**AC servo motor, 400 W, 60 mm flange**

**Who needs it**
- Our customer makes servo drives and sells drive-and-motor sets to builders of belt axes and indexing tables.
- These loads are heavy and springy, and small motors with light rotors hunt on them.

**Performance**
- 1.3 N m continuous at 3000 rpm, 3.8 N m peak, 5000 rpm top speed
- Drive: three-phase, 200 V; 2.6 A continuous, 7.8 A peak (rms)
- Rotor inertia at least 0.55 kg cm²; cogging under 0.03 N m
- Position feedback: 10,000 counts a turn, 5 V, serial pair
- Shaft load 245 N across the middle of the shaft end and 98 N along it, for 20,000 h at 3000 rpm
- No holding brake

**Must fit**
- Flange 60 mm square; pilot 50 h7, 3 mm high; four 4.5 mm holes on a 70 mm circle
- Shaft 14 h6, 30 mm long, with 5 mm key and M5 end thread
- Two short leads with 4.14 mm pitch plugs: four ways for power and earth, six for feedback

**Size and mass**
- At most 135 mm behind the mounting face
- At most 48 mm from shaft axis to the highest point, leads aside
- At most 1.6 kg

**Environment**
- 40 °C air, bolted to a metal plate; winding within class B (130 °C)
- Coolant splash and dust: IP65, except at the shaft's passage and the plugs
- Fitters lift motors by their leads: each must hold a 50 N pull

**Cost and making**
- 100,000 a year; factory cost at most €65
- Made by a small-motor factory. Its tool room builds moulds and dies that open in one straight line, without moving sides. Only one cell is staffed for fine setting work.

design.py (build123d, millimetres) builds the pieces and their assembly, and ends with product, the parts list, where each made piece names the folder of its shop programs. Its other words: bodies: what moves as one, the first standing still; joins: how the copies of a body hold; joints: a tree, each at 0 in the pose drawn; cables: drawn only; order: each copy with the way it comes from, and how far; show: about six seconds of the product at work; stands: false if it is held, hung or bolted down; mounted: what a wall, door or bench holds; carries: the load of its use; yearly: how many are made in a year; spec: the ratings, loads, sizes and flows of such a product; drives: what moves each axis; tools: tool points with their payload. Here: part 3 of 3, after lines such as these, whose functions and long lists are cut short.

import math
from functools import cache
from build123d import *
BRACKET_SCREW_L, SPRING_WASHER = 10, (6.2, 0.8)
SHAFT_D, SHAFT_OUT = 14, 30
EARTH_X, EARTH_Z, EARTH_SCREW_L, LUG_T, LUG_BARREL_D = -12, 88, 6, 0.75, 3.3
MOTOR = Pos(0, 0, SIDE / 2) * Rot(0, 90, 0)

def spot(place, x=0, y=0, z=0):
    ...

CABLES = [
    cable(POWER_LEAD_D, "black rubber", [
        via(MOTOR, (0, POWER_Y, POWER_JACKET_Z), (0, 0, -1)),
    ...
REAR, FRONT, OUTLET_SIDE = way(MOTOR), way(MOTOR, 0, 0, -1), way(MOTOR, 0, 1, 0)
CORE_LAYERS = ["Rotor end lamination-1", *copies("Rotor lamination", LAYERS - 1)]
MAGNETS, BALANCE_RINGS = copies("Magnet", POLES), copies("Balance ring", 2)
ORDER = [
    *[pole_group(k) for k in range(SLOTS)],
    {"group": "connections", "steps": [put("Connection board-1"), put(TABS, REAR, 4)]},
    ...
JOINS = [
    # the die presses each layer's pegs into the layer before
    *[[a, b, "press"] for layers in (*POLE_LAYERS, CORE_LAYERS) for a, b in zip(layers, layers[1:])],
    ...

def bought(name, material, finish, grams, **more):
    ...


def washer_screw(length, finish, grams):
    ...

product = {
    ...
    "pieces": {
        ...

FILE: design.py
        "Power pin": bought("crimp pin contact 170360-1, 0.3 to 0.9 mm2", "brass", "tin", 0.2),
        "Signal pin": bought("crimp pin contact 170359-1, 0.12 to 0.35 mm2", "brass", "tin", 0.2),
        "Power ferrule": bought("hexagon crimp ferrule for 6.5 cable, 8.2 across flats x 5, plated brass", "brass", "nickel", 1.2),
        "Encoder ferrule": bought("hexagon crimp ferrule for 6.2 cable, 8.2 across flats x 4, plated brass", "brass", "nickel", 1),
        "Power sleeve": bought("heat-shrink sleeve 9/3, 23 long", "polyolefin", "black rubber", 0.3),
        "Encoder sleeve": bought("heat-shrink sleeve 9/3, 33 long", "polyolefin", "black rubber", 0.4),
        "Core marker": bought("wire marker sleeve 1.6 x 6", "PVC", "yellow plastic", 0.03),
        "Caution label": bought("self-adhesive polyester label 33 x 13", "PET", "#ececee plastic", 0.06),
        "Rating label": bought("self-adhesive polyester label 17.5 x 24", "PET", "white plastic", 0.06),
        "Warning label": bought("self-adhesive polyester label 36 x 14", "PET", "#dedee2 plastic", 0.07),
        "Earth lug": bought("bare crimp ring terminal M3, 0.5-1.5 mm2", "copper, tinned", "tin", 0.42),
        "Bracket screw": washer_screw(BRACKET_SCREW_L, "blackened steel", 1.1),
        "Earth screw": washer_screw(EARTH_SCREW_L, "zinc steel", 0.9),
        "Cover screw": {"bought": "ISO7045 M2.5x25", "finish": "blackened steel"},
        "Cap screw": {"bought": "ISO7045 M2.5x10", "finish": "blackened steel"},
        "Clamp screw": {"bought": "TAPPING 2.2x8", "finish": "blackened steel"},
        "Board screw": {"bought": "ISO7045 M2x16"},
        "Hub screw": {"bought": "ISO7045 M3x12"},
        "Retainer screw": {"bought": "ISO10642 M3x8"},
    },
    "bodies": {
        "housing": ["Frame-1"],
        "rotor": ["Shaft-1", "Output key-1", "Ring key-1", *CORE_LAYERS, *MAGNETS, *BALANCE_RINGS, "Magnet wrap-1", "Inertia ring-1", "Front bearing inner-1",
                  "Rear bearing inner-1", "Circlip-1", "Hub shim-1", "Encoder hub-1", "Code disc-1", "Hub screw-1"],
    },
    "joins": JOINS,
    "joints": [{"name": "shaft", "type": "hinge", "on": "housing", "moves": "rotor", "at": spot(MOTOR), "axis": FRONT}],
    # Direct drive: with the magnets hot, 1.37 N m at 2.6 A and 3.9 N m at 7.8 A, and under 0.01 N m of cogging; 3000 rpm rated, and 5000 rpm at most,
    # where it generates 173 V. At rated load it loses 44 W in the hot copper and 12 W in iron and bearings: on a plate of 1 W/K at 40 C the frame
    # stays under 100 C and the winding near 110 C, within class B.
    "drives": [{"joint": "shaft", "by": ["Coil-1", "Magnet-1"], "rated": 1.3, "peak": 3.8, "speed": 5000 * 6, "brake": False}],
    "tools": [{"on": "Shaft-1", "at": spot(MOTOR, z=-SHAFT_OUT / 2), "payload_kg": 25}],
    "carries": [{"on": ["Shaft-1"], "newtons": 245}],
    # Motor rail: three phases of 200 V from the servo drive, 2.6 A rms rated and 7.8 A rms peak, by the power plug (1 U, 2 V, 3 W) and
    #   0.75 mm2 cores to the tabs of the connection board, which puts four coils in series in each phase and closes the star.
    # Earth: way 4 of the power plug, to the lug on the frame.
    # Encoder rail: 5 V, about 40 mA from the drive, by the encoder plug and the board plug (5 V, 0 V, serial pair, shield). The board's 3.3 V
    #   regulator feeds receiver, controller and RS-485 driver, and the emitter through a resistor.
    # There is no brake, fan or temperature sensor; fuse, overload trip and stop circuit are in the drive, and cut the motor rail.
    "cables": CABLES,
    "order": ORDER,
    "show": [{"move": {"shaft": 90}, "seconds": 0.8}, {"move": {"shaft": 180}, "seconds": 0.8}, {"move": {"shaft": -180}, "seconds": 1.4},
             {"move": {"shaft": 1440}, "seconds": 3, "steady": True}],
    "stands": False,
    "mounted": ["Front bracket-1"],
    "spec": {
        "grams": 1400, "volts": 200, "watts": 400,
        "ip": 65,  # except at the shaft's passage, which has no oil seal, and at the plugs
        "mates": [["Front bracket-1", "PCD 70"], ["Shaft-1", "M5"]],
        "loads": [{"on": "Shaft-1", "newtons": 245, "way": [0, 0, -1], "at": spot(MOTOR, z=-SHAFT_OUT / 2)},
                  {"on": "Shaft-1", "newtons": 98, "way": REAR, "at": spot(MOTOR, z=-SHAFT_OUT)}, {"joint": "shaft", "newton_metres": 3.8}],
    },
}
